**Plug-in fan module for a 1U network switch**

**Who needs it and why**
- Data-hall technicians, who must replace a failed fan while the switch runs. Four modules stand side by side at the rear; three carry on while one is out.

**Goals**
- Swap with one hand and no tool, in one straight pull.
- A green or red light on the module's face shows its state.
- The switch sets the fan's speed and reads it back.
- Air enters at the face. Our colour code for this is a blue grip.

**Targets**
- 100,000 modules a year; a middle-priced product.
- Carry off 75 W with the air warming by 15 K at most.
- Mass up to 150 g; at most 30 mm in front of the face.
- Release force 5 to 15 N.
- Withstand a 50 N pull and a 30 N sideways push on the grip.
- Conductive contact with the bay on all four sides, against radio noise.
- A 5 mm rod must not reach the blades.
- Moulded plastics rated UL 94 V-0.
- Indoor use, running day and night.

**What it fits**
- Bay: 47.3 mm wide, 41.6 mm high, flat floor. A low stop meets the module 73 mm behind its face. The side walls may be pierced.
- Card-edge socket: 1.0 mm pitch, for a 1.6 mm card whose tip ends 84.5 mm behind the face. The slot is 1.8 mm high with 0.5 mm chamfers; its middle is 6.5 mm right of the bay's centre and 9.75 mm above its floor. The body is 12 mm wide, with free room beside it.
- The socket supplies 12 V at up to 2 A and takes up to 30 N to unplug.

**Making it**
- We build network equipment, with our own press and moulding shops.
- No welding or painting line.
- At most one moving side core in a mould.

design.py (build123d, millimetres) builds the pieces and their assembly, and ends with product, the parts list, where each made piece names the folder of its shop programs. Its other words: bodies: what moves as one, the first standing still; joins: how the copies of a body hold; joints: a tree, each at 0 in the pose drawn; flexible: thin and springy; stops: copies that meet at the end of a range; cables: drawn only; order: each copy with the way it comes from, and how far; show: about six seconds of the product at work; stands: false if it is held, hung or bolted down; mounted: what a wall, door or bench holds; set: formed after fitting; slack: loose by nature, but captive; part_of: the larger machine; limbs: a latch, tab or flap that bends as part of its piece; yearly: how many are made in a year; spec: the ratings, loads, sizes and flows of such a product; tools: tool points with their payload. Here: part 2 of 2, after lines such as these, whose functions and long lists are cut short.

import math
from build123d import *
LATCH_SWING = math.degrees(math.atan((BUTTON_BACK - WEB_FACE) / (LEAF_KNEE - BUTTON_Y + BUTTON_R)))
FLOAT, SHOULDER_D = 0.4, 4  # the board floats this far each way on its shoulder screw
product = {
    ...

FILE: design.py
    "order": [
        {"put": ["Tray-1"]},
        {"put": ["Latch spring-1"], "path": [[-3.2, 0, 0], [0, 22, 0], [0, 0, 40]]},
        {"put": ["Rivet-1", "Rivet-2"], "from": [1, 0, 0], "travel": 10},
        {"put": ["Release button-1"], "from": [0, -1, 0], "travel": 15},
        {"put": ["Handle-1"], "from": [0, -1, 0], "travel": 30},
        {"put": ["Handle screw-1", "Handle screw-2"], "from": [1, 0, 0], "travel": 12},
        {"group": "fan", "steps": [{"put": ["Carrier-1"]}, {"put": ["Light pipe-1"], "from": [-1, 0, 0], "travel": 10},
                                   {"put": ["Outlet guard-1"], "from": [0, -1, 0], "travel": 45},
                                   {"put": ["Fan frame-1", "Fan rotor-1"], "from": [0, -1, 0], "travel": 45}]},
        {"put": ["@fan"], "path": [[0, 2, 0], [0, 10, 5], [0, 0, 45]]},
        {"group": "board", "steps": [{"put": ["Interface board-1"]}, {"put": ["Fan header-1"], "from": [0, 0, 1], "travel": 10}]},
        {"put": ["@board"], "from": [0, 0, 1], "travel": 40},
        {"put": ["Board screw-1"], "from": [0, 0, 1], "travel": 40},
        {"put": ["Washer-1", "Washer-2"], "from": [0, 1, 0], "travel": 40},
        {"put": ["Fan screw-1", "Fan screw-2"], "from": [0, 1, 0], "travel": 45},
        {"put": ["Fan plug-1"], "from": [0, 0, 1], "travel": 35},
        {"put": ["Long gasket-1"], "from": [0, 0, 1], "travel": 10},
        {"put": ["Long gasket-2"], "from": [0, 0, -1], "travel": 10},
        {"put": ["Short gasket-1", "Origin label-1"], "from": [1, 0, 0], "travel": 10},
        {"put": ["Short gasket-2", "Barcode label-1", "Barcode label-2"], "from": [-1, 0, 0], "travel": 10},
        {"put": ["Airflow label-1"], "from": [-1, 0, 0], "travel": 45},
    ],
    "show": [{"light": True, "seconds": 0.5}, {"move": {"fan": 2160}, "seconds": 3, "steady": True}, {"move": {"latch": LATCH_SWING}, "seconds": 1.2}, {"move": {"latch": 0}, "seconds": 1}],
    "stands": False, "mounted": ["Tray-1"], "part_of": "1U network switch",  # the tray slides in the switch's bay, where the teeth hold it
    "spec": {"volts": 12, "watts": 11, "grams": 132,
             "mates": [["Fan frame-1", "fan 40"]],
             "swap": {"pull": [0, -1, 0], "grip": "Handle-1", "release": "latch", "tools": False},
             "floats": {"Interface board-1": FLOAT},
             "air": {"in": [0, -1, 0], "watts": 75, "rise": 15},
             "loads": [{"on": "Handle-1", "newtons": 50, "way": [0, -1, 0]},
                       *[{"on": "Handle-1", "newtons": 30, "way": [s, 0, 0]} for s in (-1, 1)],
                       {"on": "Release button-1", "newtons": 25, "way": [0, -1, 0]},
                       {"on": "Interface board-1", "newtons": 30, "way": [0, -1, 0]}]},
}
